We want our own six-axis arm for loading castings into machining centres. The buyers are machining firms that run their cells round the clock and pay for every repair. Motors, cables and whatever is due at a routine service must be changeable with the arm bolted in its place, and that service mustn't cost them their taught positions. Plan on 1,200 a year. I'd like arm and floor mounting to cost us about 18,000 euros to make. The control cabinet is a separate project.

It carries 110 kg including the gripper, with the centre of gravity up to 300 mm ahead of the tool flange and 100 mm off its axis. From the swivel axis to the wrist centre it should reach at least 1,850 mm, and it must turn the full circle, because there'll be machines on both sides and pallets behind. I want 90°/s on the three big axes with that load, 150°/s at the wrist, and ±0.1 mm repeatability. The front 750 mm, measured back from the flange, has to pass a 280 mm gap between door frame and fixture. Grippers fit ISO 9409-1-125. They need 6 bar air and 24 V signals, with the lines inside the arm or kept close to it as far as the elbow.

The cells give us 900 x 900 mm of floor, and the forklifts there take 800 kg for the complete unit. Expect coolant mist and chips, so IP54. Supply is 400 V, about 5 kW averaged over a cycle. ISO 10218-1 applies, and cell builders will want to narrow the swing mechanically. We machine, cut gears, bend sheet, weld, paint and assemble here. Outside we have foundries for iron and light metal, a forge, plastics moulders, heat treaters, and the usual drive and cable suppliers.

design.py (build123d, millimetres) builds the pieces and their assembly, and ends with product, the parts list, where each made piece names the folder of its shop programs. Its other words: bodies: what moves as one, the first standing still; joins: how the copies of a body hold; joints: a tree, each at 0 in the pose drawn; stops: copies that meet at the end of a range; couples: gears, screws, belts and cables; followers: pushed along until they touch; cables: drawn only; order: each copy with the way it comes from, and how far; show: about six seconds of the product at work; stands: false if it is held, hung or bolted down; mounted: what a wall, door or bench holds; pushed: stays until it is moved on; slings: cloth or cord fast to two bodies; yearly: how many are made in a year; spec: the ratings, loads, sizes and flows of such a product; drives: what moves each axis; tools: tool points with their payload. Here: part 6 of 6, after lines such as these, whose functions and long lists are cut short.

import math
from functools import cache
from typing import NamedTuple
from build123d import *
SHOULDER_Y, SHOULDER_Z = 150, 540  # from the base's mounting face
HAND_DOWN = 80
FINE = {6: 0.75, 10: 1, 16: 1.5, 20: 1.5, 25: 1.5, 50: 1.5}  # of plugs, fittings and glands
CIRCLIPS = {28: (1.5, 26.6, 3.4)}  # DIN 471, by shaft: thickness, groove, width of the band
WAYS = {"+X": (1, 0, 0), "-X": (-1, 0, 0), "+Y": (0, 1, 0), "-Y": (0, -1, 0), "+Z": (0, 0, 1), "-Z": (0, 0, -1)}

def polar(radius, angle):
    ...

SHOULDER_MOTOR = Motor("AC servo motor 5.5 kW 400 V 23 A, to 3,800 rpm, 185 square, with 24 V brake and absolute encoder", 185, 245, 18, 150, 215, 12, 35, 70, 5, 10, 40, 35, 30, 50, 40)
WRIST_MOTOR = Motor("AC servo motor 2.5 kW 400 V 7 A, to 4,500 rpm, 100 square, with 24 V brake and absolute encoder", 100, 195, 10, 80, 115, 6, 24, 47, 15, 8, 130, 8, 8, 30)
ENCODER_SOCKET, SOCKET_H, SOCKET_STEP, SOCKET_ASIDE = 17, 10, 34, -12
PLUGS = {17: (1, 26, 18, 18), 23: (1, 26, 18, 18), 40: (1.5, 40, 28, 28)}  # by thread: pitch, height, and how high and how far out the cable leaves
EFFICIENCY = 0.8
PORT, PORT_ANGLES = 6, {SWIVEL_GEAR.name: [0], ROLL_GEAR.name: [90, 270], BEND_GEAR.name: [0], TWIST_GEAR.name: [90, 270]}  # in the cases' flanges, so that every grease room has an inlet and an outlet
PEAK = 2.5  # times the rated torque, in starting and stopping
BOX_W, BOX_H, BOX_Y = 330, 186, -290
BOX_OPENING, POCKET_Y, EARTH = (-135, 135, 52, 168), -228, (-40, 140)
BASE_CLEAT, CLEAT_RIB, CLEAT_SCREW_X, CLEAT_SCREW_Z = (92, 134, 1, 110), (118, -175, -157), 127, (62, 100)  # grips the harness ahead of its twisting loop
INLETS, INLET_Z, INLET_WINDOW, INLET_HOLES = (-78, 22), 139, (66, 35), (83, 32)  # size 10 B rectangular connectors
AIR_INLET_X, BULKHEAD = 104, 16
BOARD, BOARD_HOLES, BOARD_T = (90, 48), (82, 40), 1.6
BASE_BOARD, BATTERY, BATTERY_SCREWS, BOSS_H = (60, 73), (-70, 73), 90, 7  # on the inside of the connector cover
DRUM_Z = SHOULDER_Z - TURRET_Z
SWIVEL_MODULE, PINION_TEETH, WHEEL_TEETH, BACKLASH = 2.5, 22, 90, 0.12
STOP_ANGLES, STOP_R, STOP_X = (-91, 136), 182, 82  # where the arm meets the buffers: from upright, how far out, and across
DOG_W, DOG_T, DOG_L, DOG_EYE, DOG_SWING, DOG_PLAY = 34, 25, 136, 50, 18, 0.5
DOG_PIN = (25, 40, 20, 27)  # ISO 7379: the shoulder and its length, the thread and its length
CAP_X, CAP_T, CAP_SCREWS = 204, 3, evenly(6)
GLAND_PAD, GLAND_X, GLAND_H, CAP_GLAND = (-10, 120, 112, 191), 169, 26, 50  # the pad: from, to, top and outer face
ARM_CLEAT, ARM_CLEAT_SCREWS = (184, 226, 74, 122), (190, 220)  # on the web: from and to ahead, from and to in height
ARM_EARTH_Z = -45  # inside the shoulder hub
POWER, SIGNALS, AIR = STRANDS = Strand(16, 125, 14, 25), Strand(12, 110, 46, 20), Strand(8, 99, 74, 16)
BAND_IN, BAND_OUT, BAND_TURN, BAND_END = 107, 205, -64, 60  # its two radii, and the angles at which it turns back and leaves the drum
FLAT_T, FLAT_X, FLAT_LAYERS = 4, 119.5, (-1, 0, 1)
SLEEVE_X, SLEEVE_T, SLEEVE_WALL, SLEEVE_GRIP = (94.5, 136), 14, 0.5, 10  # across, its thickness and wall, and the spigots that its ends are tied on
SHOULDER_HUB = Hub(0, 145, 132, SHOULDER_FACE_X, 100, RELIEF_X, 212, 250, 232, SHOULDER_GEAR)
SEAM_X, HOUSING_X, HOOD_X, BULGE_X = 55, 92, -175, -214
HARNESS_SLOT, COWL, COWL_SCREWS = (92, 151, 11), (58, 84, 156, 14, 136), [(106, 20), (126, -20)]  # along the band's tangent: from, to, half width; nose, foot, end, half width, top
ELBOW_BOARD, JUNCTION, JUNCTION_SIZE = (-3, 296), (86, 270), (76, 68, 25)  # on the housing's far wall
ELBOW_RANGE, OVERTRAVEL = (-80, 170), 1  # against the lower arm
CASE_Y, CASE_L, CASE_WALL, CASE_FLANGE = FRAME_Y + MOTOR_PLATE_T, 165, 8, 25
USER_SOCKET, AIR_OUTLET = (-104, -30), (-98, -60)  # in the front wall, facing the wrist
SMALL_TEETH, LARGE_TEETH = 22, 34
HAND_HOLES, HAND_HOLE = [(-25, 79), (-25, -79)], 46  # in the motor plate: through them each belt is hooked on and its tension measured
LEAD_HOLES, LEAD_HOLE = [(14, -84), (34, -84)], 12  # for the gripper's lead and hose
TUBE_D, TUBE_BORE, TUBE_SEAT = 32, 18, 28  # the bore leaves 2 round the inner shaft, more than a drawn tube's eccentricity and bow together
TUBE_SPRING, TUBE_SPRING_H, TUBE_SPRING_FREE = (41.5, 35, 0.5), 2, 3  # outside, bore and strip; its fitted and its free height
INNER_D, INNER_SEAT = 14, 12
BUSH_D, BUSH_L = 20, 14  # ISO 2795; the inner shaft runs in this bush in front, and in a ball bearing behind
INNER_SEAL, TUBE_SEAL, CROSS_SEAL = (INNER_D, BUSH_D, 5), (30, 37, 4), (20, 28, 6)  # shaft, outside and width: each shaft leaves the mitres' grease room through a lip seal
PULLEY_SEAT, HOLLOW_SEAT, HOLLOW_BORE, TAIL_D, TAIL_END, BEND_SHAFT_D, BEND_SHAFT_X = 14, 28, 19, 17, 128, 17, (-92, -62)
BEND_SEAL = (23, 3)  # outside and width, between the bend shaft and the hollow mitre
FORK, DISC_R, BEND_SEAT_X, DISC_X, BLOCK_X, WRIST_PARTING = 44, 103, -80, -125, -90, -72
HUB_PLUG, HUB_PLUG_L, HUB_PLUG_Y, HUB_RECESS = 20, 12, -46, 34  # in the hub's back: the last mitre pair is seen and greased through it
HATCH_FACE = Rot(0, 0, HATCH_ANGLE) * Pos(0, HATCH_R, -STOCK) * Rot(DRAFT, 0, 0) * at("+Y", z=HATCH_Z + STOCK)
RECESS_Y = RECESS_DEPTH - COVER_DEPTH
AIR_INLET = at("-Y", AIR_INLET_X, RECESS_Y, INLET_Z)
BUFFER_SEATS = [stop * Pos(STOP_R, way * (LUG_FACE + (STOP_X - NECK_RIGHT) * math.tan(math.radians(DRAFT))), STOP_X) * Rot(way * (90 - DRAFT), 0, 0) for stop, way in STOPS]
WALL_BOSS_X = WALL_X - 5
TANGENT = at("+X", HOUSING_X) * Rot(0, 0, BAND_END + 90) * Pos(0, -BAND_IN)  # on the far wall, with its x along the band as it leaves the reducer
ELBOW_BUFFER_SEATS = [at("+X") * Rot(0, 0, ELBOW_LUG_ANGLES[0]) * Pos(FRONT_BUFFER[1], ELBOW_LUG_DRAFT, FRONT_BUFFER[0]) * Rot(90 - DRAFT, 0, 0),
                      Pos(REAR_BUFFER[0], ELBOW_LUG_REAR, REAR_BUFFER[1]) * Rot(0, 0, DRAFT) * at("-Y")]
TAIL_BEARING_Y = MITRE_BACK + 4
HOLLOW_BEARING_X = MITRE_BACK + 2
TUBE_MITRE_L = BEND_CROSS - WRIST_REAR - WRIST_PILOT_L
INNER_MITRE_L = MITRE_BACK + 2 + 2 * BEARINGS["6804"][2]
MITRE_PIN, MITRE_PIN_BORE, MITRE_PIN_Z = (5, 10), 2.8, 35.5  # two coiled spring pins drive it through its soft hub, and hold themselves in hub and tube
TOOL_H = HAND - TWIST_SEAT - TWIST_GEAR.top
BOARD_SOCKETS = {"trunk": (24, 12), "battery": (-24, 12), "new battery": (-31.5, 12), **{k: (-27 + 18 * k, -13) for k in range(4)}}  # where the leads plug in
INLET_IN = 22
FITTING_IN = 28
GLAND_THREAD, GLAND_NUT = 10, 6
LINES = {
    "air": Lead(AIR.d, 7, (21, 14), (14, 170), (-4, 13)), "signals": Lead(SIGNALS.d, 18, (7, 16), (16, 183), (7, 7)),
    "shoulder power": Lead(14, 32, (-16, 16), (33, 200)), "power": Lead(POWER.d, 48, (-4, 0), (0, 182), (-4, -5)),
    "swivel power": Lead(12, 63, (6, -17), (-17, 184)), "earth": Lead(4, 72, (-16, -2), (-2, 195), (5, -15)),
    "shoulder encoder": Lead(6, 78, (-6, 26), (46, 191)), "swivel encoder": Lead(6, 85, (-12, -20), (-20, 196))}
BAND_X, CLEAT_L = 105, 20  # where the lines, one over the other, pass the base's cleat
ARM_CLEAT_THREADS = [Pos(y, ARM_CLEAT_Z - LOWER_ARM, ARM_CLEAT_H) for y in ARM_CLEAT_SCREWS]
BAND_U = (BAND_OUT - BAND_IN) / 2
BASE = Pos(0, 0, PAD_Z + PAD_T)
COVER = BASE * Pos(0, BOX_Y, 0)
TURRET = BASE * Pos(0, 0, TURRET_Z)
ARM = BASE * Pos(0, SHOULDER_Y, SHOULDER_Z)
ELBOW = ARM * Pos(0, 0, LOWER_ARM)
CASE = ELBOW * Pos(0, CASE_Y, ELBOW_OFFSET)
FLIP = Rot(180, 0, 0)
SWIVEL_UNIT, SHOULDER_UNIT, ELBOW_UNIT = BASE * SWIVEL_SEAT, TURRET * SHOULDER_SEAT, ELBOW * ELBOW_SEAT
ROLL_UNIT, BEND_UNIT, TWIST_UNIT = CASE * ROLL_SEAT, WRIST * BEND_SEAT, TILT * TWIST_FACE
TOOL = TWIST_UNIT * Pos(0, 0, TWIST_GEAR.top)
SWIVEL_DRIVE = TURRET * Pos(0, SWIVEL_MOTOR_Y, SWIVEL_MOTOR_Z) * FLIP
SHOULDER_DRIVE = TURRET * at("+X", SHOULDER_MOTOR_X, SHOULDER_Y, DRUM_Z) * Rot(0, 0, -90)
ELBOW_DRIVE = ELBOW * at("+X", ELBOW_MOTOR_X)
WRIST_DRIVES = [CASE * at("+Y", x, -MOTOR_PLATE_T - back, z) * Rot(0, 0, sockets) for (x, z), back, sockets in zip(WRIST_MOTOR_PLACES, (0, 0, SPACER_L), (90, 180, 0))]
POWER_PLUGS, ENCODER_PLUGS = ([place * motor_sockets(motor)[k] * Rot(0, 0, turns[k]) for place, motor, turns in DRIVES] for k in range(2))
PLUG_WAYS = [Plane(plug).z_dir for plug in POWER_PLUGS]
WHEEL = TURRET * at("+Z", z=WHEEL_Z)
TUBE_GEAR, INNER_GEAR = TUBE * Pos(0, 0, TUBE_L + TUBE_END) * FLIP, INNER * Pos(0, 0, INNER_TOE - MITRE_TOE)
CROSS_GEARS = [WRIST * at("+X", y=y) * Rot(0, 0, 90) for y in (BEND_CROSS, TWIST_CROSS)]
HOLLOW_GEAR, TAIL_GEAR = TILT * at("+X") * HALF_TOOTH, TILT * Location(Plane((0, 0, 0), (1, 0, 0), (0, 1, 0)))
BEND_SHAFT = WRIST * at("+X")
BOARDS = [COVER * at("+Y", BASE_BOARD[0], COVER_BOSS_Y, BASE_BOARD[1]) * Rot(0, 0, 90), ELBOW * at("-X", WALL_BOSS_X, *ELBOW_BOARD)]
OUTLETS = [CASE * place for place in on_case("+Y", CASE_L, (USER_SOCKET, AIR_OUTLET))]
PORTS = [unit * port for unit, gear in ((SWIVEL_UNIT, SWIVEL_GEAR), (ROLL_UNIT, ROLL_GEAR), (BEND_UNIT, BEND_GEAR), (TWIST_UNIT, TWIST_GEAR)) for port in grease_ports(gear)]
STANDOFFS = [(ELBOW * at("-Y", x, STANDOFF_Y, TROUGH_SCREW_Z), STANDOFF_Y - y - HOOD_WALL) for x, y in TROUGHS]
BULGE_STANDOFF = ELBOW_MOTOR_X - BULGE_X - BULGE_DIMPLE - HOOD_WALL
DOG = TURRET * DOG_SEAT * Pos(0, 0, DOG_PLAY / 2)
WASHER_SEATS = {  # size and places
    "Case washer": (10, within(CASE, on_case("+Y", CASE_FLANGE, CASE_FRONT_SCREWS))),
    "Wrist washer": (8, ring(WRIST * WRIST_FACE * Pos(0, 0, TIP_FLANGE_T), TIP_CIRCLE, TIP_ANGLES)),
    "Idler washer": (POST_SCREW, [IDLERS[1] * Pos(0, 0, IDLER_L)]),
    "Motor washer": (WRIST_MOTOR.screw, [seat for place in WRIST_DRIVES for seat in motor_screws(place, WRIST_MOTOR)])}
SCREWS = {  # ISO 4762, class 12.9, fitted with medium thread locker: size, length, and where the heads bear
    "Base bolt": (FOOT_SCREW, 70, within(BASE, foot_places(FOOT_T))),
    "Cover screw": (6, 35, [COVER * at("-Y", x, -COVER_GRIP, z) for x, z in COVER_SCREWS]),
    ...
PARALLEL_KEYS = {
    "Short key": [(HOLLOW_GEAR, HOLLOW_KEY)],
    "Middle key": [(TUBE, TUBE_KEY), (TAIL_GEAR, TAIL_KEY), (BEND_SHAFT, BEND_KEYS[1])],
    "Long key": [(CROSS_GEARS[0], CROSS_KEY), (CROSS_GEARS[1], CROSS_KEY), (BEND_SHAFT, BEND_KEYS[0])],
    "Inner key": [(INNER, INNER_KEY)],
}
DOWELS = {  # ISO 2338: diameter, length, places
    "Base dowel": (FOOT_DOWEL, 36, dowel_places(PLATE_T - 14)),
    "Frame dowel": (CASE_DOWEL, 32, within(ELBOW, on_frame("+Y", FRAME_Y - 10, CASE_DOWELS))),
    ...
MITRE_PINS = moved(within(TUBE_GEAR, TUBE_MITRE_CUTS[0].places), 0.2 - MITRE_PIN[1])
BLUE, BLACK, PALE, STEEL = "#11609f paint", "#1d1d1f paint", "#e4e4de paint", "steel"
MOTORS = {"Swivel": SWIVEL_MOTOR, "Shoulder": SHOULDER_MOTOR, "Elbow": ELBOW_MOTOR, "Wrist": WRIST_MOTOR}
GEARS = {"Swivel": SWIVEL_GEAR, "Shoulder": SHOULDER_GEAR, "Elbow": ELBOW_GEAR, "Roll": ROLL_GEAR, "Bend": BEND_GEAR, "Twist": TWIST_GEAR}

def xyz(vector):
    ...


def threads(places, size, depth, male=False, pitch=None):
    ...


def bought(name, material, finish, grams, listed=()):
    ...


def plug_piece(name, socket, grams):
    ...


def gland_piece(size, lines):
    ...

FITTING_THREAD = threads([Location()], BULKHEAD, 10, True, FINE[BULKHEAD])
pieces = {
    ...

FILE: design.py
    **{f"{name} shaft seal": bought("radial shaft seal {} x {} x {}".format(*size), "rubber FKM", "brown rubber", 0.0018 * (size[1] ** 2 - size[0] ** 2) * size[2])
       for name, size in (("Bend", (BEND_SHAFT_D, *BEND_SEAL)), ("Inner", INNER_SEAL), ("Tube", TUBE_SEAL), ("Cross", CROSS_SEAL))},
    "Coupling": bought("bellows coupling 18 N m with clamp hubs, bores 24 and 12", "aluminium", "aluminium", 190),
    "Inlet": bought("modular rectangular panel connector, size 10 B, keyed, with cable clamp, 500 V, contacts to 70 A", "aluminium", "#3a3a3c paint", 160),
    "Air fitting": bought("push-in air fitting for 8 mm hose, M16 x 1.5", "brass", "nickel", 30, FITTING_THREAD),
    "User socket": bought("circular panel socket M16 x 1.5, 24 poles, 24 V 2 A", "brass", "nickel", 28, FITTING_THREAD),
    "Power plug": plug_piece("angled motor plug M23, keyed, IP67, 630 V 30 A, with brake contacts", WRIST_MOTOR.power_socket, 70),
    "Shoulder plug": plug_piece("angled motor plug M40, keyed, IP67, 630 V 70 A, with brake contacts", SHOULDER_MOTOR.power_socket, 260),
    "Encoder plug": plug_piece("angled encoder plug M17, keyed, IP67, 9 poles", ENCODER_SOCKET, 40),
    "Battery": bought("encoder battery pack 3.6 V 8 Ah, primary cells, with fuse and plug", "plastic", "dark grey plastic", 130),
    "Junction block": bought("sealed plug-in junction block for the harness, IP65, 500 V 32 A", "plastic", "grey plastic", 110),
    "Board lid": bought("clear terminal cover 98 x 56 x 20 with gasket and membrane entries, IP65", "PC", "clear", 28),
    **{name: bought("screw plug DIN 908 M10 x 1 with sealing ring", "steel", "blackened steel", 7, threads([Location()], 10, 8, True, FINE[10])) for name in ("Grease plug", "Access plug")},
    "Hub plug": bought(f"screw plug M{HUB_PLUG} x {FINE[HUB_PLUG]} with sealing ring", "steel", "blackened steel", 33, threads([Location()], HUB_PLUG, HUB_PLUG_L, True, FINE[HUB_PLUG])),
    "Port plug": bought("screw plug M6 x 0.75 with sealing ring", "steel", "blackened steel", 3, threads([Location()], PORT, 6, True, FINE[PORT])),
    **{name: bought(f"hexagon standoff M6 x {length}, male and female", "steel", "zinc steel", 0.65 * length, threads([Location()], 6, 10, True) + threads([Pos(0, 0, length)], 6, 14))
       for name, length in (("Short standoff", STANDOFFS[0][1]), ("Long standoff", STANDOFFS[1][1]), ("Bulge standoff", BULGE_STANDOFF))},
    "Dog pin": bought("shoulder screw ISO 7379 {} x {}, M{}, 12.9".format(*DOG_PIN[:3]), "steel", "blackened steel", 330, threads([Pos(0, 0, -DOG_PIN[1])], *DOG_PIN[2:], True)),
    "Earth lug": bought("upright ring terminal M6 for 6 mm2", "copper", "tin", 4),
    "Base cleat": bought("modular cable clamp, upright, with eight inserts", "PA6", "black plastic", 85),
    "Harness cleat": bought("split cable entry frame with gasket and six gripping inserts, IP65", "PA6", "black plastic", 60),
    "Elbow cleat": bought("moulded end of the flat cable band, with keyed sockets for the power and signal trunks, IP65, 500 V 32 A", "PA6", "black plastic", 110, threads(ARM_CLEAT_THREADS, 5, 15)),
    "Band sleeve": bought("woven aramid cable sleeve with hook-and-loop seam", "fabric", "black fabric", 45),
    "Harness cowl": bought("angled moulded end of the flat cable band, with gasket and two round tails, IP65, 500 V 32 A", "PA6", "black plastic", 70),
    "Cap gland": gland_piece(CAP_GLAND, "four lines"),
    "Gland nut": bought(f"split lock nut M{CAP_GLAND} x {FINE[CAP_GLAND]}", "PA6", "black plastic", 8, threads([Pos(0, 0, GLAND_NUT)], CAP_GLAND, GLAND_NUT, pitch=FINE[CAP_GLAND])),
    **{name: gland_piece(strand.gland, f"{strand.d} mm") for name, strand in zip(("Power gland", "Signal gland", "Air gland"), STRANDS)},
    **{name: {**bought(f"circlip DIN 471 {d} x {CIRCLIPS[d][0]}", "spring steel", "blackened steel", 0.09 * d), "flexible": True} for name, d in (("Tube circlip", TUBE_SEAT), ("Hollow circlip", HOLLOW_SEAT))},
    "Tube wave spring": bought("bearing preload wave spring {} x {} x {}, four waves, {} high free, 120 N at {}".format(*TUBE_SPRING, TUBE_SPRING_FREE, TUBE_SPRING_H), "spring steel", STEEL, 1.5),
    "Mitre pin": bought("coiled spring pin ISO 8748 {} x {}, heavy duty".format(*MITRE_PIN), "spring steel", "blackened steel", 1.1),
    "Shaft bush": bought(f"sintered bush ISO 2795 {INNER_D} x {BUSH_D} x {BUSH_L}", "bronze", "brass", 15),
    "Grommet": bought("slit rubber cable bush for a 40 mm hole, with ways for 14 and 6 mm", "rubber NBR", "black rubber", 12),
    "Hand hole bung": bought(f"blind grommet for a {HAND_HOLE} mm hole", "rubber NBR", "black rubber", 13),
    "Lead bush": bought(f"rubber cable bush for a {LEAD_HOLE} mm hole", "rubber NBR", "black rubber", 1.2),
    "Guard O-ring": {"bought": "ORING 66x2", "material": "rubber NBR"},
}


def copies(name, first=1, last=None):
    """The names of a piece's copies: all of them, for what the tables above count."""
    table = SCREWS.get(name) or DOWELS.get(name) or WASHER_SEATS.get(name)
    return [f"{name}-{k}" for k in range(first, (last or (len(table[-1]) if table else first)) + 1)]


def each(*names):
    return [copy for name in names for copy in ([name] if name[-1].isdigit() else copies(name))]

def stator_of(name, k=1):
    return [*(f"{name} motor {part}-{k}" for part in ("frame", "stator", "brake", "encoder", "O-ring")), *copies(f"{name} motor bearing", 2 * k - 1, 2 * k)]


def motor_of(name, k=1):
    return [*stator_of(name, k), f"{name} motor rotor-{k}"]


def case_of(name):
    seals = copies(f"{name} reducer seal", 1, 2 if name in ("Swivel", "Roll") else 1)
    return [*each(f"{name} reducer case", f"{name} reducer O-ring"), *seals, *copies(f"{name} reducer bearing", 1, 2)]


def carrier_of(name):
    seals = copies("Roll reducer input seal", 1, 2) if name == "Roll" else [f"{name} reducer face O-ring-1"]
    return [f"{name} reducer carrier-1", *seals, *copies(f"{name} reducer disc", 1, 2), *copies(f"{name} reducer crank", 1, GEARS[name].cranks)[:GEARS[name].cranks]]


def reducer_of(name):
    return [*case_of(name), *carrier_of(name), f"{name} reducer input-1"]


def bearing_of(name, k=1):
    return [f"{name} bearing inner-{k}", f"{name} bearing outer-{k}"]


def plugs(first, last):
    """Of the motors from first to last."""
    return ["Power plug-1", "Shoulder plug-1", *copies("Power plug", 2, 5)][first - 1:last] + copies("Encoder plug", first, last)


bodies = {
    "base": [],
    "turret": [*each("Turret", "Turret bolt", "Guard tube", "Guard O-ring-1", "Guard O-ring-2", "Grommet", "Harness cleat", "Cleat screw", "Buffer-1", "Buffer-2", "Wheel bearing outer", "Swivel motor screw", "Shoulder motor screw", "Shoulder case bolt"),
               *carrier_of("Swivel"), *stator_of("Swivel"), *case_of("Shoulder"), *stator_of("Shoulder"), *plugs(1, 2), *copies("Grease plug", 1, 3), *each("Grease plug-10", "Buffer screw", "Dog pin")],
    "stop dog": each("Stop dog"),
    "lower arm": [*each("Lower arm", "Shoulder cap", "Elbow cap", "Cap screw", "Shoulder hub bolt", "Elbow hub bolt", "Cap gland", "Gland nut", "Power gland", "Signal gland", "Air gland",
                        "Elbow cleat", "Elbow cleat screw", "Band sleeve", "Earth lug-2", "Earth screw-2", "Grease plug-8", "Grease plug-9"), *carrier_of("Shoulder"), *carrier_of("Elbow")],
    "elbow": [*each("Elbow housing", "Hood", "Hood screw", "Short standoff", "Long standoff", "Motor plate", "Gear case", "Gear case bolt", "Frame bolt", "Frame dowel", "Elbow case bolt", "Elbow motor screw",
                    "Wrist motor screw", "Spacer screw", "Motor spacer", "Motor belt-1", "Motor belt-2", "Roll case screw", "Encoder board-2", "Junction block", "Junction screw", "User socket", "Air fitting-2", "Grease plug-4",
                    "Harness cowl", "Cowl screw", "Band drum", "Board lid", "Lid screw", "Access plug", "Case washer", "Motor washer", "Input bearing outer", "Elbow buffer-1", "Elbow buffer-2", "Elbow buffer screw, thread lock"),
              *copies("Bulge standoff", 1, 2), *copies("Hand hole bung", 1, 2), *copies("Lead bush", 1, 2), *copies("Port plug", 2, 3),
              *copies("Board screw", 5, 8), *case_of("Elbow"), *case_of("Roll"), *stator_of("Elbow"), *stator_of("Wrist", 1), *stator_of("Wrist", 2), *stator_of("Wrist", 3), *plugs(3, 6)],
    "forearm": [*each("Forearm", "Forearm bolt", "Wrist housing", "Wrist bolt", "Wrist cheek", "Cheek screw", "Cheek dowel", "Belt cover", "Belt cover screw", "Cover dowel", "Reducer cover", "Bend case bolt",
                      "Bend belt", "Twist belt", "Tube bearing outer-2", "Trunnion bearing outer", "Sleeve bearing outer", "Wrist dowel", "Wrist washer", "Idler screw", "Tube shim", "Port plug-4",
                      "Idler post", "Idler washer", "Seal plate", "Seal plate screw", "Seal plate dowel", "Tube shaft seal"),
                *copies("Cross shaft seal", 1, 2), *copies("Cover plug", 1, 2), *copies("Grease plug", 5, 7), *copies("Belt idler", 1, 2), *copies("Small shim", 1, 3),
                *copies("Cover bearing outer", 1, 3), *copies("Nose bearing outer", 1, 2), *copies("Cross bearing outer", 1, 4), *carrier_of("Roll"), *case_of("Bend")],
    "hand": [*each("Tilting body", "Hub plug", "Tilt bolt", "Bearing spacer", "Bearing retainer", "Twist case screw", "Trunnion bearing inner", "Hollow shim", "Tail shim"), *copies("Hollow bearing outer", 1, 2), *copies("Tail bearing outer", 1, 2),
             *copies("Port plug", 5, 6), *carrier_of("Bend"), *case_of("Twist")],
    "flange": [*each("Tool flange", "Flange screw"), *carrier_of("Twist")],
    "swivel wheel": each("Swivel wheel", "Wheel screw", "Swivel reducer input", "Wheel bearing inner"),
    "swivel rotor": each("Swivel motor rotor", "Swivel pinion", "End washer-1", "Shaft end screw-1"),
    "shoulder rotor": each("Shoulder motor rotor", "Shoulder reducer input", "Sun screw-1"),
    "elbow rotor": each("Elbow motor rotor", "Elbow reducer input", "Sun screw-2"),
    "roll input": each("Roll reducer input", "Roll pulley", "Pulley screw", "Tube wave spring", "Tube bearing outer-1", "Input bearing inner"),
    "roll rotor": each("Wrist motor rotor-1", "Roll motor pulley", "End washer-2", "Shaft end screw-2"),
    "bend input": each("Bend reducer input", "Bend shaft", "Bend pulley", "Middle key-3", "Long key-3", "Cover bearing inner-3"),
    "bend cross shaft": each("Cross mitre-1", "Cross pulley-1", "Set screw-1", "Long key-1", "Cross bearing inner-1", "Cross bearing inner-2", "Pulley spacer-1", "Cover bearing inner-1"),
    "tube shaft": each("Tube shaft", "Tube mitre", "Tube pulley", "Belt flange", "Tube circlip", "Shaft bush", "Middle key-1", "Mitre pin-1", "Mitre pin-2", "Tube bearing inner-1", "Tube bearing inner-2",
                       "Inner shaft seal", "Shaft bearing outer"),
    "bend rotor": each("Wrist motor rotor-2", "Bend motor pulley", "End washer-3", "Shaft end screw-3"),
    "twist input": each("Twist reducer input", "Tail mitre", "Middle key-2", "Tail bearing inner-1", "Tail bearing inner-2"),
    "hollow shaft": each("Hollow mitre", "Hollow pulley", "Short key", "Hollow bearing inner-1", "Hollow bearing inner-2", "Sleeve spacer", "Sleeve bearing inner", "Hollow circlip", "Bend shaft seal"),
    "twist cross shaft": each("Cross mitre-2", "Cross pulley-2", "Set screw-2", "Long key-2", "Cross bearing inner-3", "Cross bearing inner-4", "Pulley spacer-2", "Cover bearing inner-2"),
    "twist rotor": each("Wrist motor rotor-3", "Coupling", "Inner shaft", "Inner mitre", "Inner key", "Nose bearing inner-1", "Nose bearing inner-2", "Shaft bearing inner"),
}

SEATS = {  # what each bearing is pressed on and in; where only the shaft is named, the outer ring floats in an H7 bore
    "Wheel": [("Swivel reducer input-1",)], "Input": [("Roll reducer input-1",)], "Tube": [("Tube shaft-1",), ("Tube shaft-1", "Forearm-1")], "Nose": [("Inner mitre-1", "Wrist housing-1")] * 2,
    "Cross": [(f"Cross mitre-{k}", "Wrist cheek-1") for k in (1, 1, 2, 2)], "Hollow": [("Hollow mitre-1", "Tilting body-1")] * 2, "Tail": [("Tail mitre-1", "Tilting body-1")] * 2,
    "Shaft": [("Inner shaft-1", "Tube shaft-1")], "Trunnion": [("Tilting body-1",)], "Sleeve": [("Hollow mitre-1", "Wrist cheek-1")], "Cover": [("Cross mitre-1",), ("Cross mitre-2",), ("Bend shaft-1",)]}
# The keyed and pinned hubs among these are H7/n6 drive fits, which carry no torque; they are warmed to 150 C and slide on without force.
PRESSED = [
    ("Shaft bush", "Tube shaft"), ("Grommet", "Turret"), ("Tube mitre", "Tube shaft"), ("Tube pulley", "Tube shaft"), ("Hollow pulley", "Hollow mitre"), ("Bend pulley", "Bend shaft"),
    ("Twist reducer input", "Tail mitre"), ("Bend shaft seal", "Hollow mitre"), ("Inner shaft seal", "Tube shaft"), ("Tube shaft seal", "Forearm"), ("Cross shaft seal-1", "Seal plate"), ("Cross shaft seal-2", "Seal plate"),
    *((bung, "Motor plate") for name in ("Hand hole bung", "Lead bush") for bung in copies(name, 1, 2))]
# The flat joints of the wrist's grease room and its seal plate, of the covers and caps and of the base's floor are closed with flange sealant, which is not listed
joins = [
    *([ring_copy, seat, "press"] for name, seats in SEATS.items() for k, pair in enumerate(seats, 1) for ring_copy, seat in zip(bearing_of(name, k), pair)),
    *([*each(*pair), "press"] for pair in PRESSED),
    *([dowel, host, "press"] for name, host in (("Base dowel", "Floor plate-1"), ("Frame dowel", "Motor plate-1"), ("Wrist dowel", "Forearm-1"), ("Cheek dowel", "Wrist housing-1"), ("Cover dowel", "Wrist cheek-1"),
                                                 ("Seal plate dowel", "Wrist cheek-1")) for dowel in copies(name)),
    *([pin, host, "press"] for pin in copies("Mitre pin", 1, 2) for host in each("Tube mitre", "Tube shaft")),
    ["Coupling-1", "Inner shaft-1", "clamp"], ["Coupling-1", "Wrist motor rotor-3", "clamp"],
    ["Band drum-1", "Elbow reducer case-1", "glue"], ["Band sleeve-1", "Elbow cleat-1", "tie"],
    ["Tube circlip-1", "Tube shaft-1", "snap"], ["Hollow circlip-1", "Hollow mitre-1", "snap"],
]


def hinge(name, on, place, moves=None, limits=None):
    """A hinge about the z of that place."""
    return {"name": name, "type": "hinge", "on": on, "moves": moves or name, "at": xyz(place.position), "axis": [round(v, 7) + 0.0 for v in Plane(place).z_dir], **({"range": limits} if limits else {})}


# The ranges are the controller's. Swivel, shoulder and elbow also have a hard stop just past each end, whose dog or buffer yields and is then renewed.
joints = [
    hinge("swivel", "base", SWIVEL_UNIT, "turret", [-180, 180]),
    hinge("shoulder", "turret", SHOULDER_UNIT * FLIP, "lower arm", [-90, 135]),
    hinge("elbow", "lower arm", ELBOW_UNIT, limits=list(ELBOW_RANGE)),
    hinge("roll", "elbow", ROLL_UNIT, "forearm", [-360, 360]),
    hinge("bend", "forearm", BEND_SHAFT, "hand", [HAND_DOWN - 125, HAND_DOWN + 125]),
    hinge("twist", "hand", TWIST_UNIT, "flange", [-360, 360]),
    {**hinge("stop dog", "turret", DOG, limits=[-DOG_SWING, DOG_SWING]), "holds_by": "hand"},  # it hangs free like a flap, and the base's lug swings it aside
    hinge("swivel wheel", "turret", WHEEL), hinge("swivel rotor", "turret", SWIVEL_DRIVE * FLIP),
    hinge("shoulder rotor", "turret", SHOULDER_DRIVE * FLIP), hinge("elbow rotor", "elbow", ELBOW_DRIVE),
    hinge("roll input", "elbow", ROLL_UNIT), hinge("roll rotor", "elbow", WRIST_DRIVES[0]),
    hinge("bend input", "forearm", BEND_SHAFT), hinge("bend cross shaft", "forearm", CROSS_GEARS[0] * Pos(0, 0, FORK)), hinge("tube shaft", "forearm", TUBE_GEAR * Pos(0, 0, TUBE_MITRE_L)), hinge("bend rotor", "elbow", WRIST_DRIVES[1] * FLIP),
    hinge("twist input", "hand", TAIL_GEAR * Pos(0, 0, TAIL_BEARING_Y)), hinge("hollow shaft", "hand", HOLLOW_GEAR * Pos(0, 0, HOLLOW_BEARING_X)),
    hinge("twist cross shaft", "forearm", CROSS_GEARS[1] * Pos(0, 0, FORK)), hinge("twist rotor", "forearm", INNER_GEAR * Pos(0, 0, INNER_MITRE_L)),
]


def through_reducer(follows, drive, name, sign):
    return {"follows": follows, "drive": drive, "ratio": sign * GEARS[name].ratio, "between": each(f"{name} reducer input", f"{name} reducer carrier"), "unit": True}


def geared(follows, drive, ratio, *pair):
    return {"follows": follows, "drive": drive, "ratio": ratio, "between": each(*pair)}


def belted(follows, drive, belt, *pair):
    return {"follows": follows, "drive": drive, "between": each(*pair), "belt": each(belt)[0]}


# Each train is given with the other axes still. In truth roll also turns the bend and twist inputs, and bend the twist input, one turn for one;
# the controller makes up for it
couples = [
    through_reducer("swivel wheel", "swivel", "Swivel", -1), geared("swivel rotor", "swivel wheel", -WHEEL_TEETH / PINION_TEETH, "Swivel pinion", "Swivel wheel"),
    through_reducer("shoulder rotor", "shoulder", "Shoulder", 1), through_reducer("elbow rotor", "elbow", "Elbow", -1),
    through_reducer("roll input", "roll", "Roll", -1), belted("roll rotor", "roll input", "Motor belt-1", "Roll motor pulley", "Roll pulley"),
    through_reducer("bend input", "bend", "Bend", -1), belted("bend cross shaft", "bend input", "Bend belt", "Cross pulley-1", "Bend pulley"),
    geared("tube shaft", "bend cross shaft", -1, "Tube mitre", "Cross mitre-1"), belted("bend rotor", "tube shaft", "Motor belt-2", "Bend motor pulley", "Tube pulley"),
    through_reducer("twist input", "twist", "Twist", -1), geared("hollow shaft", "twist input", -1, "Hollow mitre", "Tail mitre"),
    belted("twist cross shaft", "hollow shaft", "Twist belt", "Cross pulley-2", "Hollow pulley"), geared("twist rotor", "twist cross shaft", -1, "Inner mitre", "Cross mitre-2"),
]


def drive(joint, name, k, first_stage, speed, **more):
    """Rated at what the motor gives through its gearing, or what the reducer bears if that is less."""
    gear = GEARS[joint.capitalize()]
    rated = int(min(MOTORS[name].torque * first_stage * gear.ratio * EFFICIENCY, gear.rated))
    return {"joint": joint, "by": [f"{name} motor stator-{k}", f"{name} motor rotor-{k}"], "rated": rated, "peak": int(PEAK * rated), "speed": speed, "brake": True, **more}


# The elbow's rating is its reducer's mean torque for full life; its motor holds 2,470 N m without end, which takes the rated load 400 beyond the flange.
drives = [
    # these three speeds are the cabinet's safety-rated limits; the motors would reach 140, 110 and 130
    drive("swivel", "Swivel", 1, WHEEL_TEETH / PINION_TEETH, 125), drive("shoulder", "Shoulder", 1, 1, 100), drive("elbow", "Elbow", 1, 1, 115),
    drive("roll", "Wrist", 1, LARGE_TEETH / SMALL_TEETH, 175), drive("bend", "Wrist", 2, LARGE_TEETH / SMALL_TEETH, 175, **{"with": "roll"}), drive("twist", "Wrist", 3, 1, 255, **{"with": "roll"}),
]


def put(what, way=None, travel=150):
    names = each(what) if isinstance(what, str) and what[0] != "@" else [what] if isinstance(what, str) else what
    return {"put": names, **({"from": [round(v, 7) + 0.0 for v in WAYS.get(way, way)], "travel": travel} if way else {})}


def bench(name, *steps):
    return {"group": name, "steps": list(steps)}


def along(place, sign=1):
    return tuple(Plane(place).z_dir * sign)


def keyed(name, k=1):
    shaft, key = PARALLEL_KEYS[name][k - 1]
    return put(f"{name}-{k}", along(shaft * key.place), 8)


def plugged(k):
    return put(plugs(k, k), tuple(PLUG_WAYS[k - 1]), 12)


def ports(first, last):
    return [put(f"Port plug-{k}", along(PORTS[k - 1]), 12) for k in range(first, last + 1)]


def round_forearm(name):
    """Back along the forearm's tube, then out above and below."""
    return [{"put": copies(name, first, first + 3), "path": [[0, -40, 0], [0, 0, aside]]} for first, aside in ((1, 120), (5, -120))]


# Bearings are pressed on their shafts first, and go with them into housings that have been warmed, so that no force passes through their balls.
# The twist belt is set before the cover goes on, since both its shafts stand in two bearings; the bend belt only after, through the cover's two ports.
DOWN_HAND = along(TOOL)
order = [
    put("Floor plate"), put("Base dowel", "+Z", 30), put(copies("Foot pad", 1, 3), "+Z", 40),
    bench("column",
          put("Base"), put(reducer_of("Swivel"), "+Z"), put("Swivel case bolt", "+Z", 50), *ports(1, 1),
          bench("guard", put("Guard tube"), put("Guard O-ring-1", "-Z", 15), put("Guard O-ring-2", "+Z", 15)), put("@guard", "+Z", 270),
          put("Swivel wheel", "+Z", 70), put("Wheel screw", "+Z", 40), put(bearing_of("Wheel"), "+Z", 40),
          put("Turret", "+Z", 200), put("Turret bolt", "-Z", 220),
          put("Base floor", "-Z", 20), put("Floor screw", "-Z", 20)),
    put("@column", "+Z", 60), {"put": copies("Base bolt", 1, 3), "path": [[0, 0, 80], [0, 200, 0]]}, put(copies("Base bolt", 4, 9), "+Z", 80),
    {"put": each("Base cleat"), "path": [[0, -40, 0], [-15, 0, 0], [0, 0, 54], [0, -100, 0]]}, put("Base cleat screw", "-Y", 140), put("Stop dog", "+Y", 40), put("Dog pin", "+Y", 80), put("Grease plug-10", "+Z", 15),
    bench("swivel drive", put(motor_of("Swivel")), put("Swivel pinion", "-Z", 60), put("End washer-1", "-Z", 10), put("Shaft end screw-1", "-Z", 25)),
    put("@swivel drive", "+Z", 100), put("Swivel motor screw", "+Z", 260),
    put(reducer_of("Shoulder"), "+X", 200), put("Shoulder case bolt", "+X", 60), put(motor_of("Shoulder"), "-X", 120), put("Shoulder motor screw", "-X", 260), put("Sun screw-1", "+X", 130),
    put(copies("Grease plug", 1, 3), "-X", 15), put("Grommet", "-X", 25), put("Harness cleat", "+X", 130), put("Cleat screw", "+X", 130), plugged(1), plugged(2),
    *(put(f"{name}-{k}", along(seat), 70) for k, seat in enumerate(BUFFER_SEATS, 1) for name in ("Buffer", "Buffer screw")),
    bench("lower arm", put("Lower arm"), put(copies("Grease plug", 8, 9), "+X", 120), put("Earth lug-2", "+X", 120), put("Earth screw-2", "+X", 120),
          put(each("Power gland", "Signal gland", "Air gland"), "+Z", 20), put("Elbow cleat", "-X", 20), put("Elbow cleat screw", "+X", 30)),
    put("@lower arm", "+X", 120), put("Shoulder hub bolt", "+X", 170),
    bench("elbow",
          put("Elbow housing"), put(reducer_of("Elbow"), "+X", 150), put("Elbow case bolt", "+X", 50), put("Band drum", "+X", 40), put(motor_of("Elbow"), "-X", 80), put("Elbow motor screw", "-X", 210), put("Sun screw-2", "+X", 110),
          put("Grease plug-4", "-Y", 15), put("Encoder board-2", "-X", 40), put(copies("Board screw", 5, 8), "-X", 15), put("Board lid", "-X", 40), put("Lid screw", "-X", 30),
          put("Junction block", "-X", 40), put("Junction screw", "-X", 35), plugged(3), put("Harness cowl", "+X", 30), put("Cowl screw", "+X", 50),
          *(put(f"{name}-{k}", along(seat), 70) for k, seat in enumerate(ELBOW_BUFFER_SEATS, 1) for name in ("Elbow buffer", "Elbow buffer screw, thread lock"))),
    put("@elbow", "-X", 60), put("Elbow hub bolt", "+X", 120), {"put": each("Band sleeve"), "in_place": "tied"},
    bench("hand",
          put("Tilting body"), put("Hollow shim", "-X", 100), bench("hollow", put("Hollow mitre"), *(put(bearing_of("Hollow", k), "+X", 55) for k in (1, 2))), put("@hollow", "-X", 135),
          bench("tail", put("Tail mitre"), put(bearing_of("Tail", 1), DOWN_HAND, 100), put("Bearing spacer", DOWN_HAND, 90), put(bearing_of("Tail", 2), DOWN_HAND, 50), keyed("Middle key", 2)),
          put("Tail shim", DOWN_HAND, 90), put("@tail", DOWN_HAND, 110), put("Bearing retainer", DOWN_HAND, 35),
          put(reducer_of("Twist"), DOWN_HAND, 40), put("Twist case screw", DOWN_HAND, 40), *ports(5, 6), put("Tool flange", DOWN_HAND, 20), put("Flange screw", DOWN_HAND, 40), put(bearing_of("Trunnion"), "+X", 45),
          put("Hub plug", along(TOOL, -1), 30)),
    bench("cross shafts",
          put("Seal plate"), put(copies("Cross shaft seal", 1, 2), "-X", 15), put("Cross mitre-1", "-X", 80), put("Cross mitre-2", "-X", 80),
          *(put(bearing_of("Cross", k), "+X", 70) for k in (1, 2, 3, 4))),
    bench("cheek",
          put("Wrist cheek"), put(copies("Small shim", 2, 3), "-X", 30), put("Seal plate dowel", "-X", 15), put("@cross shafts", "-X", 70), put("Seal plate screw", "-X", 30),
          keyed("Long key", 1), keyed("Long key", 2), put("Cover dowel", "+X", 15)),
    bench("wrist body",
          put("Wrist housing"), put("Small shim-1", "-Y", 180), bench("nose", put("Inner mitre"), *(put(bearing_of("Nose", k), "+Y", 20) for k in (1, 2))), put("@nose", "-Y", 180),
          put("Cheek dowel", "+X", 20), put(copies("Grease plug", 5, 6), "-X", 15)),
    bench("roll unit", put(reducer_of("Roll")), *ports(2, 3), put("Forearm", "+Y", 30), put("Forearm bolt", "-Y", 180), put("Wrist dowel", "+Y", 20), put(bearing_of("Input"), "-Y", 20)),
    bench("shafts",
          put("Tube shaft"), put("Inner shaft seal", "+Y", 25), put("Shaft bush", "+Y", 20),
          bench("inner shaft", put("Inner shaft"), put(bearing_of("Shaft"), "-Y", 25)), put("@inner shaft", "-Y", 790)),
    bench("upper arm",
          put("Gear case"), put(each("User socket", "Air fitting-2"), "+Y", 35), put("@roll unit", "+Y", 150), put("Roll case screw", "+Y", 40),
          bench("roll wheel", put("Roll pulley"), put("Tube wave spring", "-Y", 15), put(bearing_of("Tube", 1), "-Y", 15)), put("@roll wheel", "-Y", 60), put("Pulley screw", "-Y", 60),
          put("@shafts", "+Y", 680), put("Tube shaft seal", "+Y", 180), put("Tube shim", "+Y", 180), put(bearing_of("Tube", 2), "+Y", 180), put("Tube mitre", "+Y", 170),
          *(put(f"Mitre pin-{k}", along(place), 15) for k, place in enumerate(MITRE_PINS, 1)),
          put("Motor belt-1", "-Y", 50), keyed("Middle key", 1), put("Tube pulley", "-Y", 45), put("Motor belt-2", "-Y", 40), put("Belt flange", "-Y", 25), put("Tube circlip", "-Y", 25),
          keyed("Inner key"), put("@wrist body", "+Y", 180), *round_forearm("Wrist washer"), *round_forearm("Wrist bolt"),
          put(reducer_of("Bend"), "-X", 60), *ports(4, 4), put("@hand", "+X", 110), put("Tilt bolt", "-X", 80), put("Reducer cover", "-X", 30), put("Bend case bolt", "-X", 65), put("Grease plug-7", "-X", 15),
          put("@cheek", "+X", 70), put("Cheek screw", "+X", 40), put("Sleeve spacer", "+X", 45), put(bearing_of("Sleeve"), "+X", 40), keyed("Short key"),
          put("Hollow pulley", "+X", 25), put("Hollow circlip", "+X", 10), put("Twist belt", "+X", 50), put("Cross pulley-2", "+X", 50), put("Set screw-2", "+Z", 15),
          put("Belt idler-1", "+X", 40), put("Idler post", "+X", 40),
          bench("bend shaft", put("Bend shaft"), keyed("Long key", 3)), put("@bend shaft", "+X", 210), put("Bend shaft seal", "+X", 35), keyed("Middle key", 3),
          put("Cross pulley-1", "+X", 50), put("Set screw-1", "+Z", 15), put("Bend belt", "+X", 30), put("Bend pulley", "+X", 30), put(copies("Pulley spacer", 1, 2), "+X", 15),
          put("Belt idler-2", "+X", 25), put("Idler washer", "+X", 10), put("Idler screw", "+X", 20),
          *(put(bearing_of("Cover", k), "+X", 12) for k in (1, 2, 3)), put("Belt cover", "+X", 55), put("Belt cover screw", "+X", 60), put(copies("Cover plug", 1, 2), "+X", 15),
          put("Coupling", "-Y", 25), bench("plate", put("Motor plate"), put("Frame dowel", "+Y", 30), put(copies("Lead bush", 1, 2), "-Y", 20)), put("@plate", "-Y", 70)),
    put("@upper arm", "+Y", 120), put("Case washer", "+Y", 160), put("Gear case bolt", "+Y", 160), put("Frame bolt", "-Y", 70),
    *(step for k, axis in ((1, "Roll"), (2, "Bend")) for step in (
        bench(f"wrist drive {k}", put(motor_of("Wrist", k)), put(f"{axis} motor pulley", "+Y", 40), put(f"End washer-{k + 1}", "+Y", 10), put(f"Shaft end screw-{k + 1}", "+Y", 25), plugged(k + 3)),
        {"put": [f"@wrist drive {k}"], "path": [[0, -110, 0], [-180, 0, 0]]})),
    put(copies("Motor washer", 1, 8), "-Y", 210), put("Wrist motor screw", "-Y", 210), put(copies("Hand hole bung", 1, 2), "-Y", 60),
    put("Motor spacer", "-Y", 300), put(motor_of("Wrist", 3), "-Y", 300), put(copies("Motor washer", 9, 12), "-Y", 300), put("Spacer screw", "-Y", 300), plugged(6), put("Access plug", "+X", 15),
    put(each("Short standoff", "Long standoff"), "-Y", 15), put(copies("Bulge standoff", 1, 2), "-X", 15), put("Hood", "-X", 300),
    put(copies("Hood screw", 1, 4), "-X", 20), put(copies("Hood screw", 5, 6), "-Y", 100),
    bench("cap", put("Shoulder cap"), put("Cap gland", "+X", 15), put("Gland nut", "-X", 15)), put("@cap", "+X", 20), put("Elbow cap", "+X", 20), put("Cap screw", "+X", 20),
    put("Earth lug-1", "-Y", 80), put("Earth screw-1", "-Y", 80), put("Hatch cover", along(HATCH_FACE), 20), put("Hatch screw", along(HATCH_FACE), 20),
    bench("connector cover",
          put("Connector cover"), put(copies("Inlet", 1, 2), "-Y", 55), put("Inlet screw", "-Y", 40), put("Air fitting-1", "-Y", 50),
          put(each("Encoder board-1", "Battery"), "+Y", 90), put(copies("Board screw", 1, 4), "+Y", 90), put("Battery screw", "+Y", 90)),
    put("@connector cover", "-Y", 40), put("Cover screw", "-Y", 105),
]


def lead(d, *runs, finish="black rubber"):
    """A cable along corners that are rounded to 3 d, or to the radius that a corner gives. Each run is (body, frame, corners);
    the bend at a run's first corner is the free length that takes up the joint's travel."""
    corners = [(body, (frame * Pos(*corner[:3])).position, corner[3] if len(corner) > 3 else 3.05 * d) for body, frame, run in runs for corner in run]
    through = [(corners[0][0], corners[0][1], (corners[1][1] - corners[0][1]).normalized())]
    for (held, before, _), (body, point, radius), (_, after, _) in zip(corners, corners[1:], corners[2:]):
        way_in, way_out = (point - before).normalized(), (after - point).normalized()
        half = math.radians(way_in.get_angle(way_out)) / 2
        back, inward = radius * math.tan(half), radius / math.cos(half) - radius
        middle = [(body, point + (way_out - way_in).normalized() * inward, (way_in + way_out).normalized())] if half > 1 else []
        through += [(held, point - way_in * back, way_in), *middle, (body, point + way_out * back, way_out)]
    through.append((corners[-1][0], corners[-1][1], through[-1][2]))
    through = [point for point, following in zip(through, through[1:]) if (following[1] - point[1]).length > 0.01] + through[-1:]
    return {"d": d, "finish": finish, "through": [[body, xyz(point), xyz(way)] for body, point, way in through]}


def off_plug(frame, plug, reach, socket=ENCODER_SOCKET):
    """The last corner before a plug, and the plug's mouth."""
    _, _, level, mouth = PLUGS[socket]
    return [tuple((frame.inverse() * plug * Pos(mouth + out, 0, level)).position) for out in (reach, 0)]


def off_board(frame, board, socket, reach):
    return [tuple((frame.inverse() * board * Pos(*BOARD_SOCKETS[socket], BOARD_T + PLUGGED_H + out)).position) for out in (reach, 0)]


def off_outlet(outlet, reach):
    return [(outlet[0], CASE_L - FITTING_IN - out, outlet[1]) for out in (reach, 0)]


def round_hub(x, r, start, end):
    return x, *polar(r / math.cos(math.radians(end - start) / 2), (start + end) / 2), r


INLET_Y = BOX_Y + RECESS_Y + INLET_IN
PLUGGED_H, JUNCTION_X = 6, WALL_BOSS_X - JUNCTION_SIZE[2]
JUNCTION_Y, JUNCTION_Z = JUNCTION[0] - JUNCTION_SIZE[1] / 2, JUNCTION[1] - JUNCTION_SIZE[0] / 2  # its rear and lower faces
SLACK_Y, TWIST_LOOP = -140, (-160, 150)  # how far ahead the slack turns back; how far left and ahead the loop runs
LOOP_BEND, INSIDE_X = 125, 62  # the power trunk's bends in the shoulder's loop are 7.8 diameters
SHOULDER_LOOP = [*((x, *LINES["power"].leaves) for x in (100, 250)), (250, 410, 105), (360, 410, 395),  # that trunk's corners, on the turret
                 *((x, SHOULDER_Y + LINES["power"].enters[0], DRUM_Z + LINES["power"].enters[1]) for x in (360, CAP_X))]


def from_inlet(x, turn_y, z=INLET_Z):
    return (x, INLET_Y, z), (x, turn_y, z)


def in_base(name, *start):
    """From the cover, down to its own level, and in an S that lets the cover come 150 off; through the cleat; once round the barrel and up the guard tube.
    Between this cleat and the turret's, a good metre of each line takes the swivel's twist, at under 180 degrees a metre."""
    d, z, lane, *_ = LINES[name]
    *start, (x, y) = start
    r, (left, ahead) = math.ceil(3.05 * d), TWIST_LOOP
    back = CLEAT_RIB[1] - CLEAT_L - r - 2
    return "base", BASE, [*start, (x, y, z), (x, SLACK_Y, z), (BAND_X - 2 * r, SLACK_Y, z), (BAND_X - 2 * r, back, z), (BAND_X, back, z), (BAND_X, ahead, z, 90), (left, ahead, z, 70), (left, lane[1], z, 50), (*lane, z, max(r, 19))]


def beside(path, start, radius):
    """The corners of a line that begins at start and keeps its place beside that path, bending about the same centres."""
    path, corners = [Vector(point) for point in path], []
    aside = Vector(start) - path[0]
    for before, point, after in zip(path, path[1:], path[2:]):
        way_in, way_out = (point - before).normalized(), (after - point).normalized()
        aside -= way_in * aside.dot(way_in)
        inward = aside.dot((way_out - way_in * way_out.dot(way_in)).normalized())
        aside -= way_in * (aside.dot(way_in + way_out) / way_in.dot(way_in + way_out))
        corners.append((*(point + aside), radius - inward))
    return corners


def over_shoulder(name):
    """Out through the turret's frame, and in a wide loop beside the arm, tied to the other three, to the gland on the shoulder's axis.
    Laid untwisted at mid-range, its metre twists 113 degrees each way and never changes its length."""
    _, _, lane, (y, z), enters = LINES[name]
    start = (SHOULDER_LOOP[0][0], y, z)
    *corners, (x, _, _, r) = beside(SHOULDER_LOOP, start, LOOP_BEND)
    return ("turret", TURRET, [(*lane, z), start, *corners]), ("lower arm", ARM, [(x, *enters, r)])


def rolling(x, layer, *start):
    """From the elbow's cleat round the rolling loop; an outer layer lies so much further out."""
    outer, inner, u = BAND_OUT + layer, BAND_IN - layer, BAND_U + layer
    turning = [(x, *tuple(Vector(polar(r, BAND_TURN)) + polar(u, BAND_TURN - 90))[:2], u) for r in (outer, inner)]
    return ("lower arm", ELBOW, [*start, round_hub(x, outer, 0, BAND_TURN), turning[0]]), ("elbow", ELBOW, [turning[1], round_hub(x, inner, BAND_TURN, BAND_END)])


def flat_cable(layer):
    return lead(FLAT_T, *rolling(FLAT_X, layer, (FLAT_X, BAND_OUT + layer, ARM_CLEAT[2] - SLEEVE_GRIP)), ("elbow", ELBOW * TANGENT, [(COWL[0] - SLEEVE_GRIP, layer, FLAT_X - HOUSING_X)]))


def trunk(name, strand, start, hub, top, *runs, finish="black rubber"):
    """On from the shoulder: straight up the arm, out of its head, and over into the elbow's cleat."""
    return lead(strand.d, in_base(name, *start), *over_shoulder(name),
                ("lower arm", ARM, [(hub[0], *LINES[name].enters), (GLAND_X, hub[1], STOP_R - 10)]),
                ("lower arm", ELBOW, [(GLAND_X, strand.gland_y, -60), (GLAND_X, strand.gland_y, top), (strand.band_x, BAND_OUT, top)]),
                *(runs or [("lower arm", ELBOW, [(strand.band_x, BAND_OUT, ARM_CLEAT[3])])]), finish=finish)


def through_cowl(strand, angle, x):
    """The three bend about one centre, by that angle, and go on as far as x."""
    r, z = strand.band_x - 72, strand.band_x - HOUSING_X
    corner = COWL[1] + r * math.tan(math.radians(angle / 2))
    return "elbow", ELBOW * TANGENT, [(corner, 0, z, r), (corner + (strand.band_x - x) / math.tan(math.radians(angle)), 0, x - HOUSING_X)]


def tail(strand, y, z):
    """From the band's end in the cowl to the junction block."""
    return lead(strand.d, ("elbow", ELBOW * TANGENT, [(COWL[1] - 1, 0, strand.band_x - HOUSING_X)]), through_cowl(strand, 60, INSIDE_X), ("elbow", ELBOW, [(INSIDE_X, y, z), (INSIDE_X, JUNCTION_Y, z)]))


def in_turret(name, start, *corners):
    return lead(LINES[name].d, in_base(name, *start), ("turret", TURRET, corners))


def rising(name, z=None):
    return *LINES[name].lane, z or LINES[name].leaves[1]


def in_elbow(d, *corners):
    return lead(d, ("elbow", ELBOW, corners))


def through_plate(k, y):
    return LEAD_HOLES[k][0], y, LEAD_HOLES[k][1]


# Supply rails, all from the cabinet's two plugs at the base (the cabinet, with its six drives, contactors and stop circuit, is left out):
#   motor phases 400 V from one drive for each axis: swivel and elbow 12 A, shoulder 23 A, roll, bend and twist 7 A each; in starting 30, 58 and 18 A, which every plug bears;
#   brakes 24 V, 1 A each, from the cabinet's fused brake outputs, in each motor's power lead; the stop button opens the drives' contactors and drops the brakes;
#   encoders 5 V, 0.15 A each, and their RS-485 pairs, by the two encoder boards; 3.6 V from the battery keeps their counts when the supply is off;
#   gripper 24 V, 2 A, and 22 signal cores to the user socket; air at 6 bar to the outlet beside it;
#   earth from the power inlet to a screw of their own in the base and in the lower arm, and by a core of each power lead to the motors, and so to turret and elbow; no cable passes the roll axis.
# All lines are robot cable, made for twisting. Swivel and shoulder have leads of their own (2.5 and 6 mm2). The power trunk (4 x 2.5, 12 x 1.5 and 8 x 0.5 mm2) and the signal trunk
# cross the elbow as two flat cables and one, and end at the junction block, which feeds the other four motors, the upper encoder board and the user socket. The motors' thermistors report through their encoders.
# One board serves both places, so two encoder sockets at the base and the battery sockets at the elbow stay free. A new battery goes into the spare socket before the old one is unplugged.
# Behind the panel the brake cores cross to the signal inlet, and one core takes the battery's voltage up the signal trunk; these ends are not drawn
cables = [
    trunk("power", POWER, [*from_inlet(INLETS[0], -294), (-93, -245)], (132, -4), 208),
    trunk("signals", SIGNALS, [*from_inlet(INLETS[1] - 12, -300), (-44, -240)], (144, 20), 187),
    trunk("air", AIR, [(AIR_INLET_X, BOX_Y + RECESS_Y + FITTING_IN, INLET_Z), (AIR_INLET_X, -304, INLET_Z), (122, -262, 100), (122, -262, LINES["air"].level), (0, -262)], (164, 44), 165,
          *rolling(AIR.band_x, 0), through_cowl(AIR, 90, LEAD_HOLES[0][0]), ("elbow", CASE, [through_plate(0, -120), through_plate(0, 26), (AIR_OUTLET[0], 62, -84), *off_outlet(AIR_OUTLET, 24)]), finish="blue plastic"),
    lead(LINES["earth"].d, in_base("earth", *from_inlet(INLETS[0] + 29, -305, INLET_Z - 13), (-48, -268)), *over_shoulder("earth"),
         ("lower arm", ARM, [(165, *LINES["earth"].enters), (135, 0, ARM_EARTH_Z - 11), (SHOULDER_HUB.floor + 12, 0, ARM_EARTH_Z - 11)]), finish="green plastic"),
    in_turret("swivel power", [*from_inlet(INLETS[0] + 22, -296), (-70, -250)], rising("swivel power"), (128, *LINES["swivel power"].leaves), *off_plug(TURRET, POWER_PLUGS[0], 12)),

    in_turret("shoulder power", [*from_inlet(INLETS[0] - 22, -294), (-114, -248)], rising("shoulder power", 148), (-16, *LINES["shoulder power"].leaves), (-128, *LINES["shoulder power"].leaves),
              *off_plug(TURRET, POWER_PLUGS[1], 12, SHOULDER_MOTOR.power_socket)),
    in_turret("swivel encoder", [*off_board(BASE, BOARDS[0], 0, 60)[::-1], (16, -230)], rising("swivel encoder"), (98, *LINES["swivel encoder"].leaves), (96, -66, 200), *off_plug(TURRET, ENCODER_PLUGS[0], 10)),
    in_turret("shoulder encoder", [*off_board(BASE, BOARDS[0], 1, 60)[::-1], (28, -230)], rising("shoulder encoder", 152), (-6, *LINES["shoulder encoder"].leaves), (-162, *LINES["shoulder encoder"].leaves),
              *off_plug(TURRET, ENCODER_PLUGS[1], 12)),
    lead(6, ("base", BASE, [*from_inlet(INLETS[1] + 20, -305), *off_board(BASE, BOARDS[0], "trunk", 54)])),
    *(lead(1.6, ("base", BASE, [(BATTERY[0] + 38, y, BATTERY[1] - 12), *((x + pin, *rest) for x, *rest in off_board(BASE, BOARDS[0], "battery", y + 359.4))]), finish=finish)
      for y, pin, finish in ((-345, -1, "red plastic"), (-341, 1, "black plastic"))),
    lead(4, ("base", BASE, [*from_inlet(INLETS[0] + 12, -304, INLET_Z + 12), (70, -304, 160), (70, -264, 160), (EARTH[0], -264, EARTH[1] + 11), (EARTH[0], POCKET_Y - 10, EARTH[1] + 11)]), finish="green plastic"),
    in_elbow(8, (69, 114, JUNCTION_Z), (69, 114, 140), (-20, 100, 140), *off_plug(ELBOW, POWER_PLUGS[2], 34)),
    in_elbow(8, (JUNCTION_X, 78, 280), *off_plug(ELBOW, POWER_PLUGS[3], 27)),
    in_elbow(8, (59, 114, JUNCTION_Z), (59, 114, 150), (-24, 108, 150), (-44, 80, 104), *off_plug(ELBOW, POWER_PLUGS[4], 24)),
    in_elbow(8, (JUNCTION_X, 60, 278), *off_plug(ELBOW, POWER_PLUGS[5], 62)),
    in_elbow(6, *off_board(ELBOW, BOARDS[1], 0, 30)[::-1], (-66, -62, 300), (-66, -62, 80), (-66, 60, 80), *off_plug(ELBOW, ENCODER_PLUGS[2], 46)),
    in_elbow(6, *off_board(ELBOW, BOARDS[1], 1, 30)[::-1], (-90, -50, 300), *off_plug(ELBOW, ENCODER_PLUGS[4], 31)),
    in_elbow(6, off_board(ELBOW, BOARDS[1], 2, 0)[1], *off_plug(ELBOW, ENCODER_PLUGS[3], 19)),
    in_elbow(6, *off_board(ELBOW, BOARDS[1], 3, 40)[::-1], (28, 0, 290), *off_plug(ELBOW, ENCODER_PLUGS[5], 22)),
    in_elbow(6, (JUNCTION_X, 60, 296), (JUNCTION_X - 20, 60, 296), *off_board(ELBOW, BOARDS[1], "trunk", 37)),
    lead(8, ("elbow", ELBOW, [(INSIDE_X, 60, JUNCTION_Z), (INSIDE_X, 60, 150)]),
         ("elbow", CASE, [through_plate(1, -80), through_plate(1, 38), (-50, 68, -80), *off_outlet(USER_SOCKET, 36)])),
    *(flat_cable(k * FLAT_T) for k in FLAT_LAYERS), tail(POWER, -78, 256), tail(SIGNALS, -50, 240),
]

product = {
    "name": "Six-axis machine-tending arm",
    "yearly": 1200,
    "pieces": pieces, "bodies": bodies, "joins": joins, "joints": joints, "couples": couples, "drives": drives, "cables": cables, "order": order,
    "slings": [["Band sleeve-1", "lower arm", "elbow"]],
    "followers": [{"joint": "stop dog", "between": ["Stop dog-1", "Base-1"], "pushed": True}],
    "stops": [{"joint": "stop dog", "at": side * DOG_SWING, "between": ["Stop dog-1", "Turret-1"]} for side in (-1, 1)] +
             [{"joint": "elbow", "at": ELBOW_RANGE[k] + side * OVERTRAVEL, "between": [f"Elbow buffer-{k + 1}", "Lower arm-1"]} for k, side in enumerate((-1, 1))],
    "tools": [{"on": "Tool flange-1", "at": xyz((TOOL * Pos(0, 0, TOOL_H)).position), "payload_kg": 110}],
    "stands": False, "mounted": ["Floor plate-1"],
    "show": [
        {"move": {"swivel": 95, "shoulder": 25, "elbow": 5, "bend": 10, "twist": 90}, "seconds": 1.5},
        {"move": {"swivel": -90, "shoulder": -20, "elbow": 10, "roll": 40, "bend": 40, "twist": -90}, "seconds": 2.5},
        {"move": {"swivel": 0, "shoulder": 40, "elbow": 45, "roll": -90, "bend": 100, "twist": 0}, "seconds": 1.5},
        {"move": {"shoulder": 0, "elbow": 0, "roll": 0, "bend": 0}, "seconds": 1.2}],
    "spec": {"grams": 555_000 + 167_000,  # arm and floor plate, estimated
             "volts": 400, "watts": 5000,  # the mean of a working cycle
             "ip": 54,  # base, turret and lower arm are shut, with a gland or bush for each line; under the hood, which drains, motors, plugs, junction block and board are each sealed
             "flows": [{"of": "air", "bar": 6, "in": xyz((COVER * AIR_INLET).position), "out": xyz(OUTLETS[1].position), "bore": 5}]},
}
